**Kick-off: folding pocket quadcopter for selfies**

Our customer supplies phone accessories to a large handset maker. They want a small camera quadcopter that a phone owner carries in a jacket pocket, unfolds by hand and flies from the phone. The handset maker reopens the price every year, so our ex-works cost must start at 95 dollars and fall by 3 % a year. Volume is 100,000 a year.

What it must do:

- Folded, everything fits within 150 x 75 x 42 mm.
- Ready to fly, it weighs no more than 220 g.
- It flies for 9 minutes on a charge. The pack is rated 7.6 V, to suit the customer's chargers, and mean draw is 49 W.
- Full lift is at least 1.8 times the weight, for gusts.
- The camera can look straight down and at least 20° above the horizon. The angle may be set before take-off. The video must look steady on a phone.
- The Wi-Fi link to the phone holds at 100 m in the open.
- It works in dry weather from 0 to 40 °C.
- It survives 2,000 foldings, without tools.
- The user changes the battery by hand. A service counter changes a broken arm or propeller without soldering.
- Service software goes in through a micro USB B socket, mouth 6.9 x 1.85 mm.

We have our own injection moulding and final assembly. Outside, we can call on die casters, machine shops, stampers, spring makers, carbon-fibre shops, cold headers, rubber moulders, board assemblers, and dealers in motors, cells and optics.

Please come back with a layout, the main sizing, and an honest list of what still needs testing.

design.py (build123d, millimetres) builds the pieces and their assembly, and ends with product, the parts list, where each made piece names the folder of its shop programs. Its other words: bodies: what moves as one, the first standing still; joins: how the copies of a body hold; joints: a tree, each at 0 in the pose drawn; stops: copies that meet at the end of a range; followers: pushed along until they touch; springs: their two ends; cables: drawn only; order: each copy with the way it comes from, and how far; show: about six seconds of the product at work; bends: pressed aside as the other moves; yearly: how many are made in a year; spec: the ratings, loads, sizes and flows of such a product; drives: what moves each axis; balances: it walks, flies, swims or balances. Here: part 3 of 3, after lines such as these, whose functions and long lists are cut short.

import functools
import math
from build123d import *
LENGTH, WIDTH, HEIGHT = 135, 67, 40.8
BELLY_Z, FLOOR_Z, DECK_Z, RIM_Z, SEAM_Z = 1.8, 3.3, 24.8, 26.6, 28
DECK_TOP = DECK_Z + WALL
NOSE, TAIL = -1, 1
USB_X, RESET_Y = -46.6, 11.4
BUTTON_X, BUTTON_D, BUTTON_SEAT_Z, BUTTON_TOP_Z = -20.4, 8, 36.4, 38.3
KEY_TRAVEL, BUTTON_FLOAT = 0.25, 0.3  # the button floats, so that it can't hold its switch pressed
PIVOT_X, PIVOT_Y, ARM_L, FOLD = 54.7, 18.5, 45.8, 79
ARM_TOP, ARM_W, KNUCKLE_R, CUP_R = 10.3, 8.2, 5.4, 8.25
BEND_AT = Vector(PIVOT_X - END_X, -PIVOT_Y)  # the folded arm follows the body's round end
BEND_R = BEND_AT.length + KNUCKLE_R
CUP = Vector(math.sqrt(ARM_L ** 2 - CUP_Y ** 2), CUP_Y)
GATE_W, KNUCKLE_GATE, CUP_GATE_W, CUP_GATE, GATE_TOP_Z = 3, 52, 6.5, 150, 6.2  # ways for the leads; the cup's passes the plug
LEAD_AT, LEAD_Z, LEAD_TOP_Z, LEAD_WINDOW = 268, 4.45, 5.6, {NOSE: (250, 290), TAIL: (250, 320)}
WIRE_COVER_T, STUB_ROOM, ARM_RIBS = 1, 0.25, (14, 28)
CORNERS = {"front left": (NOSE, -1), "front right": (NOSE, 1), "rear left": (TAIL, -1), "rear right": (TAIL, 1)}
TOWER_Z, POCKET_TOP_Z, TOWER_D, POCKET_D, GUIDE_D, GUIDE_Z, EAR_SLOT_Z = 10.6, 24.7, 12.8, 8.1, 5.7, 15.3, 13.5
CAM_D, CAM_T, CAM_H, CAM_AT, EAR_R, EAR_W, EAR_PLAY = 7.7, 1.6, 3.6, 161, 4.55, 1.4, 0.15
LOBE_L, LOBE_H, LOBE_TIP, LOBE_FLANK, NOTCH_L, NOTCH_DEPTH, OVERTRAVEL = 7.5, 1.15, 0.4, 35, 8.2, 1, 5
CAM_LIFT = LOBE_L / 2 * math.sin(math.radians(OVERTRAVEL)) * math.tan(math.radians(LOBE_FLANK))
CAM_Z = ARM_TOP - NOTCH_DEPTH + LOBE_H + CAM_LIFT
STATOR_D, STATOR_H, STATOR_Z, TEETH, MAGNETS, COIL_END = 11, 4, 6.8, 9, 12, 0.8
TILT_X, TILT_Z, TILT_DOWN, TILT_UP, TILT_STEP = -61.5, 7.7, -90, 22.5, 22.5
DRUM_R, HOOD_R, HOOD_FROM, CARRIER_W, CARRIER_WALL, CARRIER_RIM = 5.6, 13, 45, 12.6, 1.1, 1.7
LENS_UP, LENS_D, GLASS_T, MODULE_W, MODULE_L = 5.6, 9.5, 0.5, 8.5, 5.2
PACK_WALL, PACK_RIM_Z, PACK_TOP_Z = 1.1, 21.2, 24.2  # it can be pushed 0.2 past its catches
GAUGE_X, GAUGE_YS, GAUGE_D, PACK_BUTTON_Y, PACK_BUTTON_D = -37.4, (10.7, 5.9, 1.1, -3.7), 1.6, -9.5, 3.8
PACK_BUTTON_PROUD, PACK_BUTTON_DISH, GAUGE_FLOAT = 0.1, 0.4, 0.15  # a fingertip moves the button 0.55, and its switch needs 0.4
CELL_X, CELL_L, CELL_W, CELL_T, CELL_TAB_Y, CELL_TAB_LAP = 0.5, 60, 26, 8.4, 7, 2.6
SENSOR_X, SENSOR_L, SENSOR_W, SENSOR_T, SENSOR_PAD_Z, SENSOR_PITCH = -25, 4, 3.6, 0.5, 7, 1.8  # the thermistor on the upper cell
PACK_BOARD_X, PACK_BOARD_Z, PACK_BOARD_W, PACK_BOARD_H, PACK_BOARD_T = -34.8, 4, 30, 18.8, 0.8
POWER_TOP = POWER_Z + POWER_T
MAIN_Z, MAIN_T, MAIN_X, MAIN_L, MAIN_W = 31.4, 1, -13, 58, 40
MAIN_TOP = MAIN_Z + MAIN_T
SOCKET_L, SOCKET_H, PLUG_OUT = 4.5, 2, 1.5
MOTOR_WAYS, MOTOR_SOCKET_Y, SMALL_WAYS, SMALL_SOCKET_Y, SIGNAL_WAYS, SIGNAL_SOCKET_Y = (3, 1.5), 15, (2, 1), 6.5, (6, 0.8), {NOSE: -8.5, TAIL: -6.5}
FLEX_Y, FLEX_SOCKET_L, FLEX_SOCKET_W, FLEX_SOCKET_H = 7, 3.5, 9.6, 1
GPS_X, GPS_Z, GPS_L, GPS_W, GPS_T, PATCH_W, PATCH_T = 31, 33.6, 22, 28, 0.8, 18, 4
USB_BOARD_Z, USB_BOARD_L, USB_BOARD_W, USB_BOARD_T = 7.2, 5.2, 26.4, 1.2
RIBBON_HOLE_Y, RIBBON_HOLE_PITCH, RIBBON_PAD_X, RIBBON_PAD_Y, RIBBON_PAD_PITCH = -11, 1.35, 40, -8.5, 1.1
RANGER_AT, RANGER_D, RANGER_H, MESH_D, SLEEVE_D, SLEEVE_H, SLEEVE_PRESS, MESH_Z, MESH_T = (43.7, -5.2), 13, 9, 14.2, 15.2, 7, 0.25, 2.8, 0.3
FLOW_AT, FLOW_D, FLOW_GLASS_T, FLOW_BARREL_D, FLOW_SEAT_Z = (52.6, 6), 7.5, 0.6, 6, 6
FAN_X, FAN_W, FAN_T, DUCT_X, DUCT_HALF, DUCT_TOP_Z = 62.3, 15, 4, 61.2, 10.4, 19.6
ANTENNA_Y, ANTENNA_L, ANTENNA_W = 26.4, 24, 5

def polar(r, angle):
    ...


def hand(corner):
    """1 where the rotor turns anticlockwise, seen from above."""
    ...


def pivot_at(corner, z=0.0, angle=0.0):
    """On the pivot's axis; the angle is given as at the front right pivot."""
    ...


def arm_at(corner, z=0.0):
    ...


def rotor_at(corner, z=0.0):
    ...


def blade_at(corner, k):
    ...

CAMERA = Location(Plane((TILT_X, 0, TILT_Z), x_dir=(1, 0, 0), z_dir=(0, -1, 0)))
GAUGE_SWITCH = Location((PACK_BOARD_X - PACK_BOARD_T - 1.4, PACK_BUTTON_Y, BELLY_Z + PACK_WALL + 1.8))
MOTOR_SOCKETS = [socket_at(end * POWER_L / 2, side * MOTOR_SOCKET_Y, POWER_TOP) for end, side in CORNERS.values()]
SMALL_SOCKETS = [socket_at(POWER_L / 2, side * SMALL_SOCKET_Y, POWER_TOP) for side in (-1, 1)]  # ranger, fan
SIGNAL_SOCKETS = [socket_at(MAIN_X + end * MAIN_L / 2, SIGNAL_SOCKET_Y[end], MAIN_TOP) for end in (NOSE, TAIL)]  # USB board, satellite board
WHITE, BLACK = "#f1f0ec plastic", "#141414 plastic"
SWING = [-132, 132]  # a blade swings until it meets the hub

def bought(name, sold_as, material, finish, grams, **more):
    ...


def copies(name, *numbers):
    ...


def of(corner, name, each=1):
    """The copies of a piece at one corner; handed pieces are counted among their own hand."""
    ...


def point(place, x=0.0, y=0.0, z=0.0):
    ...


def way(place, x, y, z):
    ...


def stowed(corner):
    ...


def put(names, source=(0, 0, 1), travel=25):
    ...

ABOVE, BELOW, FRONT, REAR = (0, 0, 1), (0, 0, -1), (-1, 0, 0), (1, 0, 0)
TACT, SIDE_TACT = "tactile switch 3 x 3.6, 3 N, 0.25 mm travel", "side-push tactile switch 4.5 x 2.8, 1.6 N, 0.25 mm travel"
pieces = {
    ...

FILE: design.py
    **bought("Stack header", "board-to-board header, 26 ways, 1 mm pitch, 2.5 mm stack", "plastic", BLACK, 0.25), **bought("Stack socket", "board-to-board socket, 26 ways, 1 mm pitch, 2.5 mm stack", "plastic", BLACK, 0.25),
    **bought("Motor socket", "keyed wire-to-board socket, 3 ways, 1.5 mm pitch, 4 A", "plastic", BLACK, 0.12), **bought("Motor plug", "keyed plug, 3 ways, 1.5 mm pitch, 4 A", "plastic", "ivory plastic", 0.08),
    **bought("Two-way socket", "keyed wire-to-board socket, 2 ways, 1 mm pitch", "plastic", BLACK, 0.05), **bought("Two-way plug", "keyed plug, 2 ways, 1 mm pitch", "plastic", "ivory plastic", 0.03),
    **bought("Six-way socket", "keyed wire-to-board socket, 6 ways, 0.8 mm pitch", "plastic", BLACK, 0.1), **bought("Six-way plug", "keyed plug, 6 ways, 0.8 mm pitch", "plastic", "ivory plastic", 0.06),
    **bought("Flex socket", "flip-lock flex socket, 24 ways, 0.3 mm pitch", "plastic", BLACK, 0.05),
    **bought("Processor", "four-core application processor 2.26 GHz with stacked memory, BGA 14 x 14, 3 W", "plastic", BLACK, 0.7),
    **bought("Power switch", TACT, "plastic", "nickel", 0.04), **bought("Power switch key", TACT, "plastic", BLACK, 0.01),
    **bought("Patch antenna", "ceramic GPS and GLONASS patch antenna 18 x 18 x 4", "ceramic", "#c9a98a plastic", 6),
    **bought("Film antenna", "self-adhesive Wi-Fi film antenna 2.4 and 5 GHz, 24 x 5, with coaxial lead", "plastic", BLACK, 0.05),
    **bought("USB socket", "micro USB B socket, upright", "steel", "nickel", 0.3),
    **bought("Ranger mesh", "stainless wire mesh disc 15", "stainless steel", "stainless steel", 0.2), **bought("Ranger", "ultrasonic transducer 40 kHz, 13 x 9", "aluminium", "dark grey paint", 2),
    **bought("Flow window", "cover glass 7.5 x 0.6", "glass", "#0b0b10 plastic", 0.07), **bought("Flow camera", "optical flow camera module 640 x 480, 7 x 7, with flex lead", "plastic", BLACK, 0.5),
    **bought("Fan", "fan 15 x 15 x 4, 3.3 V 0.2 W", "plastic", BLACK, 1.3),
}

bodies = {"frame": ["Body-1"], "camera": ["Camera carrier-1", "Carrier side-1", "Camera module-1", "Lens glass-1"],
          "power button": ["Power button-1"], "power key": ["Power switch key-1"], "gauge button": ["Battery button-1"], "gauge key": ["Gauge switch key-1"]}
GAUGE_STROKE = GAUGE_FLOAT + KEY_TRAVEL
joints = [
    {"name": "camera tilt", "type": "hinge", "on": "frame", "moves": "camera", "at": [TILT_X, 0, TILT_Z], "axis": [0, 1, 0], "range": [TILT_DOWN, TILT_UP], "holds_by": ["Detent leaf-1", "Camera carrier-1"]},
    {"name": "power button", "type": "slide", "on": "frame", "moves": "power button", "at": [BUTTON_X, 0, BUTTON_SEAT_Z + 1], "axis": BELOW, "range": [-BUTTON_FLOAT, KEY_TRAVEL], "holds_by": "hand"},
    {"name": "power key", "type": "slide", "on": "frame", "moves": "power key", "at": [BUTTON_X, 0, MAIN_TOP + 1], "axis": BELOW, "range": [0, KEY_TRAVEL],
     "holds_by": ["Power switch key-1", "Power switch-1"]},
    {"name": "gauge button", "type": "slide", "on": "frame", "moves": "gauge button", "at": [GAUGE_X, PACK_BUTTON_Y, BELLY_Z + PACK_WALL / 2], "axis": ABOVE, "range": [0, GAUGE_STROKE]},
    {"name": "gauge key", "type": "slide", "on": "frame", "moves": "gauge key", "at": point(GAUGE_SWITCH), "axis": ABOVE, "range": [0, KEY_TRAVEL], "holds_by": ["Gauge switch key-1", "Gauge switch-1"]}]
followers = [{"joint": "power key", "between": ["Power switch key-1", "Power button-1"], "toward": -1}, {"joint": "gauge key", "between": ["Gauge switch key-1", "Battery button-1"], "toward": -1}]
stops = [{"joint": "camera tilt", "at": TILT_DOWN, "between": ["Camera carrier-1", "Body-1"]}, {"joint": "camera tilt", "at": TILT_UP, "between": ["Camera carrier-1", "Nose cover-1"]},
         {"joint": "power button", "at": -BUTTON_FLOAT, "between": ["Power button-1", "Top shell-1"]}, {"joint": "power key", "at": KEY_TRAVEL, "between": ["Power switch key-1", "Power switch-1"]},
         {"joint": "gauge button", "at": 0, "between": ["Battery button-1", "Battery case-1"]}, {"joint": "gauge key", "at": KEY_TRAVEL, "between": ["Gauge switch key-1", "Gauge switch-1"]}]
joins = [["Tail band-1", "Top shell-1", "glue"], ["Lamp window-1", "Top shell-1", "glue"], ["Bay film-1", "Body-1", "glue"], ["Detent leaf-1", "Nose cover-1", "stake"],
         ["Carrier side-1", "Camera carrier-1", "glue"], ["Camera module-1", "Camera carrier-1", "glue"], ["Lens glass-1", "Camera carrier-1", "glue"],
         ["Battery case-1", "Body-1", "snap"],
         ["Battery lid-1", "Battery case-1", "weld"],  # by ultrasound
         ["Cell-1", "Battery case-1", "glue"], ["Cell-2", "Cell-1", "glue"], ["Cell pad-1", "Cell-2", "glue"], ["Thermistor-1", "Cell-2", "glue"],
         *[[pad, "Battery lid-1", "glue"] for pad in copies("Pack pad", 1, 2)], ["Graphite liner-1", "Top shell-1", "glue"], ["Shell pad-1", "Heat spreader-1", "glue"],
         *[[part, "Battery board-1", "solder"] for part in ("Battery socket-1", "Gauge switch-1")],
         *[[part, "Power board-1", "solder"] for part in ("Blade contacts-1", "Stack header-1", *copies("Motor socket", 1, 2, 3, 4), *copies("Two-way socket", 1, 2))],
         *[[part, "Main board-1", "solder"] for part in ("Stack socket-1", "Processor-1", "Shield can-1", "Power switch-1", *copies("Six-way socket", 1, 2), *copies("Flex socket", 1, 2))],
         # The plugs hold by their contacts and a friction ramp, and pull out by hand
         *[[f"{kind} plug-{n + 1}", f"{kind} socket-{n + 1}", "press"] for kind, count in (("Motor", 4), ("Two-way", 2), ("Six-way", 2)) for n in range(count)],
         ["Thermal pad-1", "Heat spreader-1", "glue"], ["Patch antenna-1", "Satellite board-1", "solder"], ["USB socket-1", "USB board-1", "solder"],
         *[[film, "Body-1", "glue"] for film in copies("Film antenna", 1, 2)],
         ["Ranger sleeve-1", "Tail cover-1", "press"], ["Ranger-1", "Ranger sleeve-1", "press"], *[[part, "Tail cover-1", "glue"] for part in ("Flow window-1", "Flow camera-1", "Fan-1")]]
springs, drives, order = [], [], [put("Body-1")]

for c, (end, side) in CORNERS.items():
    arm, cam, base, shaft, hub, bell = (of(c, name) for name in ("Arm", "Hinge cam", "Motor base", "Motor shaft", "Hub", "Bell cap"))
    outer, inner, blades, blade_screws = (of(c, name, 2) for name in ("Bearing outer ring", "Bearing inner ring", "Blade", "Blade screw"))
    pin, bushes, o_rings = of(c, "Pivot pin"), of(c, "Blade bush", 2), of(c, "Blade O-ring", 2)
    stator, spin = [of(c, "Stator core"), of(c, "Stator winding")], [0, 0, hand(c)]
    bodies[f"{c} arm"] = [arm, of(c, "Wire cover"), of(c, "Pivot cap"), pin, of(c, "Pivot screw"), base, *stator, *outer, *of(c, "Motor screw", 4)]
    bodies[f"{c} cam"] = [cam]
    bodies[f"{c} rotor"] = [bell, shaft, hub, of(c, "Magnet ring"), of(c, "Shaft clip"), *inner, *bushes, *o_rings, *blade_screws]
    joints += [{"name": f"{c} fold", "type": "hinge", "on": "frame", "moves": f"{c} arm", "at": point(pivot_at(c, ARM_TOP)), "axis": [0, 0, -hand(c)], "range": [0, FOLD],
                "after": stowed(c), "holds_by": [cam, arm]},
               {"name": f"{c} cam", "type": "slide", "on": "frame", "moves": f"{c} cam", "at": point(pivot_at(c, CAM_Z)), "axis": [0, 0, 1], "range": [0, NOTCH_DEPTH - CAM_LIFT]},
               {"name": f"{c} rotor", "type": "hinge", "on": f"{c} arm", "moves": f"{c} rotor", "at": point(rotor_at(c, STATOR_Z)), "axis": spin}]
    for k in (0, 1):
        bodies[f"{c} blade {k + 1}"] = [blades[k]]
        joints.append({"name": f"{c} blade {k + 1}", "type": "hinge", "on": f"{c} rotor", "moves": f"{c} blade {k + 1}", "at": point(blade_at(c, k), z=0.5), "axis": spin,
                       "range": SWING, "holds_by": [o_rings[k], blades[k]]})
        stops += [{"joint": f"{c} blade {k + 1}", "at": angle, "between": [blades[k], hub]} for angle in SWING]
    stops += [{"joint": f"{c} fold", "at": angle, "between": [arm, "Body-1"]} for angle in (0, FOLD)]
    followers.append({"joint": f"{c} cam", "between": [cam, arm], "toward": -1})
    springs.append({"copy": of(c, "Hinge spring"), "from": ["frame", point(pivot_at(c, POCKET_TOP_Z))], "to": [f"{c} cam", point(pivot_at(c, CAM_Z + CAM_T))]})
    # 4800 rpm/V gives 2 mN m an ampere, less 0.25 A idle. A rotor lifts 0.49 N at 18,000 rpm with 3.1 mN m, and 1 N at 26,000 rpm with 6.5
    # Blades are paired by weight, and bell and propeller are balanced with dabs of putty that aren't drawn
    drives.append({"joint": f"{c} rotor", "by": [stator[0], of(c, "Magnet ring")], "rated": 0.0045, "peak": 0.0075, "speed": 156000, "brake": False})
    joins += [[of(c, "Wire cover"), arm, "glue"], [of(c, "Pivot cap"), arm, "press"], [pin, arm, "press"], [stator[0], base, "glue"], [of(c, "Magnet ring"), bell, "glue"],
              [shaft, bell, "glue"], *[[ring, base, "press"] for ring in outer], [hub, shaft, "press"], *[[bush, hub, "press"] for bush in bushes]]
    order += [{"group": f"{c} bell", "steps": [put(bell), put(shaft, BELOW), put(of(c, "Magnet ring"), BELOW)]},
              {"group": f"{c} motor", "steps": [put(base), put([outer[0], inner[0]], BELOW), put([outer[1], inner[1]]), put(stator), put(f"@{c} bell"),
                                                put(of(c, "Shaft clip"), way(rotor_at(c), -1, 0, 0), 10)]},
              {"group": f"{c} propeller", "steps": [put(hub), put(blades, BELOW), put(o_rings, BELOW), put(bushes, BELOW)]},
              {"group": f"{c} arm", "steps": [put(arm), put(pin, BELOW), put(f"@{c} motor"), put(of(c, "Motor screw", 4), BELOW), put(of(c, "Wire cover"), BELOW),
                                              put(of(c, "Pivot cap"), BELOW), put(cam), put(of(c, "Hinge spring"))]},
              put(f"@{c} arm", BELOW), put(of(c, "Pivot screw"))]

order += [
    {"group": "USB unit", "steps": [put("USB board-1"), put("USB socket-1", BELOW)]}, put("@USB unit"), put(copies("Board screw", 5, 6)),
    {"group": "camera", "steps": [put("Camera carrier-1"), put("Camera module-1", (0, 1, 0)), put("Carrier side-1", (0, 1, 0)), put("Lens glass-1", FRONT)]}, put("@camera", BELOW),
    {"group": "nose cover", "steps": [put("Nose cover-1"), put("Detent leaf-1")]}, put("@nose cover", BELOW), put(copies("Cover screw", 1, 2), BELOW),
    {"group": "tail cover", "steps": [put("Tail cover-1"), put("Ranger mesh-1"), put("Ranger sleeve-1"), put("Ranger-1"), put("Flow camera-1"), put("Flow window-1", BELOW), put("Fan-1")]},
    put("@tail cover", BELOW), put(copies("Cover screw", 3, 4, 5, 6), BELOW), put(copies("Film antenna", 1, 2)),
    {"group": "power unit", "steps": [put("Power board-1"), put(["Stack header-1", *copies("Motor socket", 1, 2, 3, 4), *copies("Two-way socket", 1, 2)]), put("Blade contacts-1", BELOW)]},
    put("@power unit"), put(copies("Board screw", 1, 2, 3, 4)), put(copies("Motor plug", 1, 2), FRONT, 6), put(copies("Motor plug", 3, 4) + copies("Two-way plug", 1, 2), REAR, 6),
    {"group": "main unit", "steps": [put("Main board-1"), put(["Processor-1", "Shield can-1", *copies("Six-way socket", 1, 2), *copies("Flex socket", 1, 2)]), put(["Power switch-1", "Power switch key-1"]), put("Stack socket-1", BELOW)]},
    put("@main unit"), {"group": "spreader", "steps": [put("Heat spreader-1"), put("Thermal pad-1", BELOW), put("Shell pad-1")]}, put("@spreader"), put(copies("Spreader screw", 1, 2, 3, 4)),
    {"group": "satellite unit", "steps": [put("Satellite board-1"), put("Patch antenna-1")]},
    put("Six-way plug-1", FRONT, 6), put("Six-way plug-2", REAR, 6), put("@satellite unit", ABOVE, 10), put(copies("Board screw", 7, 8)),
    {"group": "top", "steps": [put("Top shell-1"), put(["Tail band-1", "Lamp window-1", "Power button-1", "Graphite liner-1"], BELOW)]},
    put("@top"), put(copies("Shell screw", 1, 2, 3, 4), BELOW), put("Bay film-1", BELOW),
    {"group": "protection unit", "steps": [put("Battery board-1"), put("Battery socket-1", FRONT), put(["Gauge switch-1", "Gauge switch key-1"], FRONT)]},
    {"group": "cells", "steps": [put("Cell-1"), put("Cell-2"), put(["Cell pad-1", "Thermistor-1"])]},
    # The tabs are welded to the board outside the case and folded, and cells and board go in together
    {"group": "battery", "steps": [put("Battery case-1"), put("Battery button-1"), put(["@cells", "@protection unit"]), put("Battery lid-1"), put(copies("Pack pad", 1, 2))]},
    put("@battery", BELOW), *[step for c in CORNERS for step in (put(f"@{c} propeller"), put(of(c, "Blade screw", 2)))]]


def cable(d, finish, *stations):
    return {"d": d, "finish": finish, "through": [[body, [round(v, 3) for v in at], [round(v, 3) for v in Vector(heading).normalized()]] for body, at, heading in stations]}

def phase_lead(corner, k):
    """From the winding down the arm's trough, across the knuckle, up inside the block, and in a service loop to the motor's plug."""
    arm, h, aside, socket = f"{corner} arm", hand(corner), 0.75 * k, MOTOR_SOCKETS[list(CORNERS).index(corner)]
    middle, level, riser = BEND_R - ARM_W / 2 + aside, LEAD_Z + 0.72 * k, 10.4 - 0.72 * k

    def station(body, place, at, z, heading, climb=0.0):
        return body, point(place, at.X, h * at.Y, z), way(place, polar(1, heading).X, h * polar(1, heading).Y, climb)

    on_arm, in_block = (functools.partial(station, *where) for where in ((arm, arm_at(corner)), ("frame", pivot_at(corner))))
    gate = lambda r: CUP + polar(r, CUP_GATE) + polar(aside, CUP_GATE - 90)
    if corner == "rear right":  # round the flow camera
        rises_at, window = 315, [in_block(polar(7.4, 293), level, 368), in_block(polar(riser - 1.5, 312), level + 0.3, 335, 0.5)]
    else:
        rises_at, window = LEAD_AT, [in_block(polar(7.6, LEAD_AT), level, LEAD_AT)]
    return cable(0.7, ("black rubber", "red rubber", "white rubber")[k],
                 on_arm(gate(4.9), 6, CUP_GATE), on_arm(gate(7.6), 5.5, CUP_GATE + 5, -0.3), on_arm(Vector(ARM_RIBS[1] + 4, middle - PIVOT_Y), 4.4, 180),
                 on_arm(BEND_AT + polar(middle, 90), 4.2, 180), on_arm(BEND_AT + polar(middle, 112), 4.4 + 0.3 * k, 202), on_arm(polar(5.6, KNUCKLE_GATE), level, KNUCKLE_GATE + 178),
                 on_arm(polar(3.6, KNUCKLE_GATE), level, KNUCKLE_GATE + 180), in_block(polar(4.4, LEAD_AT), level, LEAD_AT), *window,
                 *[("frame", in_block(polar(riser, rises_at), z, 0)[1], ABOVE) for z in (8, 22)],
                 in_block(polar(6.6 + aside, 262), DECK_TOP + 2.4, 130, 0.6), into(socket, -h * k * MOTOR_WAYS[1]))


def cell_tab(level, side):
    """A tab with a fold for slack, lapped flat on its pad."""
    y, z, face = side * CELL_TAB_Y, BELLY_Z + PACK_WALL + CELL_T * (level + 0.5), PACK_BOARD_X + 0.1
    return cable(0.2, "nickel", ("frame", (CELL_X - CELL_L / 2, y, z), FRONT), ("frame", (face + 1.3, y, z + CELL_TAB_LAP / 2 + 1.2), FRONT),
                 ("frame", (face, y, z + CELL_TAB_LAP / 2), BELOW), ("frame", (face, y, z - CELL_TAB_LAP / 2), BELOW))


def sensor_lead(side):
    y, z = side * SENSOR_PITCH / 2, BELLY_Z + PACK_WALL + 2 * CELL_T + SENSOR_T / 2
    return cable(0.3, "black rubber", ("frame", (SENSOR_X - SENSOR_L / 2, y, z), FRONT), ("frame", (CELL_X - CELL_L / 2 - 1.8, y, z - 3), BELOW), ("frame", (PACK_BOARD_X, y, SENSOR_PAD_Z), (-1, 0, -1)))


def into(socket, y=0.0):
    return "frame", point(socket, PLUG_OUT, y, SOCKET_H / 2), way(socket, -1, 0, 0)


def usb_core(k):
    y = (k - 2.5) * SIGNAL_WAYS[1]
    hole = (USB_X + (k % 3 - 1) * RIBBON_HOLE_PITCH, RIBBON_HOLE_Y + (k // 3 - 0.5) * RIBBON_HOLE_PITCH, USB_BOARD_Z + USB_BOARD_T)
    return cable(0.6, RIBBON[k], ("frame", hole, ABOVE), *[("frame", (USB_X - 1.8, SIGNAL_SOCKET_Y[NOSE] + y, z), ABOVE) for z in (20, 30)], into(SIGNAL_SOCKETS[0], -y))


def satellite_core(k):
    """It hangs under the board, long enough to be plugged in before the board is set down."""
    y = (k - 2.5) * SIGNAL_WAYS[1]
    return cable(0.6, RIBBON[k], ("frame", (RIBBON_PAD_X, RIBBON_PAD_Y + (k - 2.5) * RIBBON_PAD_PITCH, GPS_Z), (-1, 0, -1.5)),
                 *[("frame", (x, SIGNAL_SOCKET_Y[TAIL] + y, POWER_TOP + 1.2), FRONT) for x in (GPS_X + 3, GPS_X - 7)], into(SIGNAL_SOCKETS[1], y))


RIBBON = [f"{colour} rubber" for colour in ("red", "black", "white", "green", "yellow", "blue")]
TWO_CORES = [(-SMALL_WAYS[1] / 2, "red rubber"), (SMALL_WAYS[1] / 2, "black rubber")]  # red to way 1
# Rails: PACK 7.6 V from the two cells through a 20 A fuse, the protection switches and the blade contacts, 6 A in hover and 16 A peak, feeds only the
#   power board's main switch and its button controller. VBAT, behind that switch, feeds the four motor drivers, the ranger's driver and the 3V3 converter.
#   3V3 (3 A) feeds fan, echo amplifier and lamps on the power board, and the main board through the stack connector.
#   The main board makes 1V1 (3 A) for the cores, 1V2 (1 A) for memory and camera, 1V8 (1 A) for all signals, sensors and the satellite board,
#   and 2V8 (0.5 A) for the cameras. A level shifter raises speed, ping and lamp lines to 3.3 V. VBUS 5 V from the USB socket is only sensed.
# Motors: each has one sensorless driver on the power board and three PTFE leads of AWG 28 (1.7 A in hover, 4 A peak) with a keyed plug,
#   so that an arm is changed whole. There are no brakes or encoders.
# Ranger and fan: two leads each to the power board. Cameras: a flex lead each to a socket on the main board. Satellite board and USB board: a six-way ribbon each.
# Wi-Fi: two coaxial leads. The pack's thermistor: two leads to its board, which opens both switches over 80 C,
#   and the charge switch outside 0 to 45 C while no load draws. It reports the temperature on the fifth blade contact,
#   through the stack connector, to the processor, which lands the aircraft from 55 C and keeps it down until the pack has cooled.
# Stop: a press of the power button closes the main switch, and a press of two seconds opens it, whatever the processor does.
#   While it is closed, the drivers are held off until the processor arms them, and they stop without speed commands.
cables = [phase_lead(c, k) for c in CORNERS for k in (-1, 0, 1)] + [
    *[cable(0.6, colour, ("frame", (RANGER_AT[0] + 3, RANGER_AT[1] + y, MESH_Z + MESH_T + 0.6 + RANGER_H), ABOVE), ("frame", (52, y - SMALL_SOCKET_Y, 26), ABOVE), into(SMALL_SOCKETS[0], y))
      for y, colour in TWO_CORES],
    *[cable(0.6, colour, ("frame", (DUCT_X - 0.5, y + SMALL_SOCKET_Y, FLOOR_Z + FAN_W), ABOVE), ("frame", (55, y + SMALL_SOCKET_Y, 29.4), (-1, 0, 0.2)), into(SMALL_SOCKETS[1], y))
      for y, colour in TWO_CORES],
    *[core(k) for core in (usb_core, satellite_core) for k in range(SIGNAL_WAYS[0])],
    cable(0.2, "#b8732a plastic", ("camera", point(CAMERA, MODULE_L - DRUM_R + CARRIER_RIM - 0.15, LENS_UP), (1, 0, 0)), ("camera", point(CAMERA * Rot(0, 0, HOOD_FROM), 6.85, 1.6), (1, 0, -1)),
          ("camera", point(CAMERA * Rot(0, 0, HOOD_FROM), 6.85, -0.4), (1, 0, -1)), ("frame", (-50, 0, 9.8), REAR), ("frame", (-45, 2, 14.5), ABOVE), ("frame", (-49, 6, 29), ABOVE), ("frame", (MAIN_X - MAIN_L / 2 + 0.5, FLEX_Y, MAIN_TOP + 0.5), REAR)),
    cable(0.2, "#b8732a plastic", ("frame", (*FLOW_AT, FLOW_SEAT_Z + 2.5), ABOVE), ("frame", (51, 8.8, 27), ABOVE), ("frame", (46, 9, 31.4), FRONT), ("frame", (24, FLEX_Y, 31.6), FRONT),
          ("frame", (MAIN_X + MAIN_L / 2 - 0.5, FLEX_Y, MAIN_TOP + 0.5), FRONT)),
    *[cable(0.8, "black rubber", ("frame", (ANTENNA_L / 2 - 2, side * ANTENNA_Y, DECK_TOP + 0.6), REAR), ("frame", (22, side * 22.8, 30), (0.2, -side * 0.7, 0.7)),
            ("frame", (MAIN_X + MAIN_L / 2 - 1, side * 15.5, MAIN_TOP + 1), FRONT)) for side in (-1, 1)],
    *[cell_tab(level, side) for level in (0, 1) for side in (-1, 1)], sensor_lead(-1), sensor_lead(1)]

stow = {name: angle for c in CORNERS for name, angle in stowed(c).items()}
product = {
    "name": "Folding pocket selfie quadcopter", "yearly": 100000, "pieces": pieces, "bodies": bodies, "joins": joins, "joints": joints, "stops": stops,
    "followers": followers, "springs": springs, "bends": [["Detent leaf-1", "Camera carrier-1"]], "drives": drives, "cables": cables, "order": order, "balances": True,
    "show": [{"move": {**stow, "gauge button": GAUGE_STROKE}, "seconds": 0.6}, {"move": {**{f"{c} fold": FOLD for c in CORNERS}, "gauge button": 0}, "seconds": 1}, {"move": {f"{c} fold": 0 for c in CORNERS}, "seconds": 1},
             {"move": {**dict.fromkeys(stow, 0), "camera tilt": -67.5, "power button": KEY_TRAVEL}, "seconds": 0.8},
             {"move": {"camera tilt": -22.5, "power button": 0}, "seconds": 0.4}, {"move": {f"{c} rotor": 2160 for c in CORNERS}, "seconds": 2.4, "steady": True}],
    "spec": {"grams": 215, "size": [None, 145, HEIGHT], "volts": 7.6, "watts": 49, "run_hours": 0.15},
}
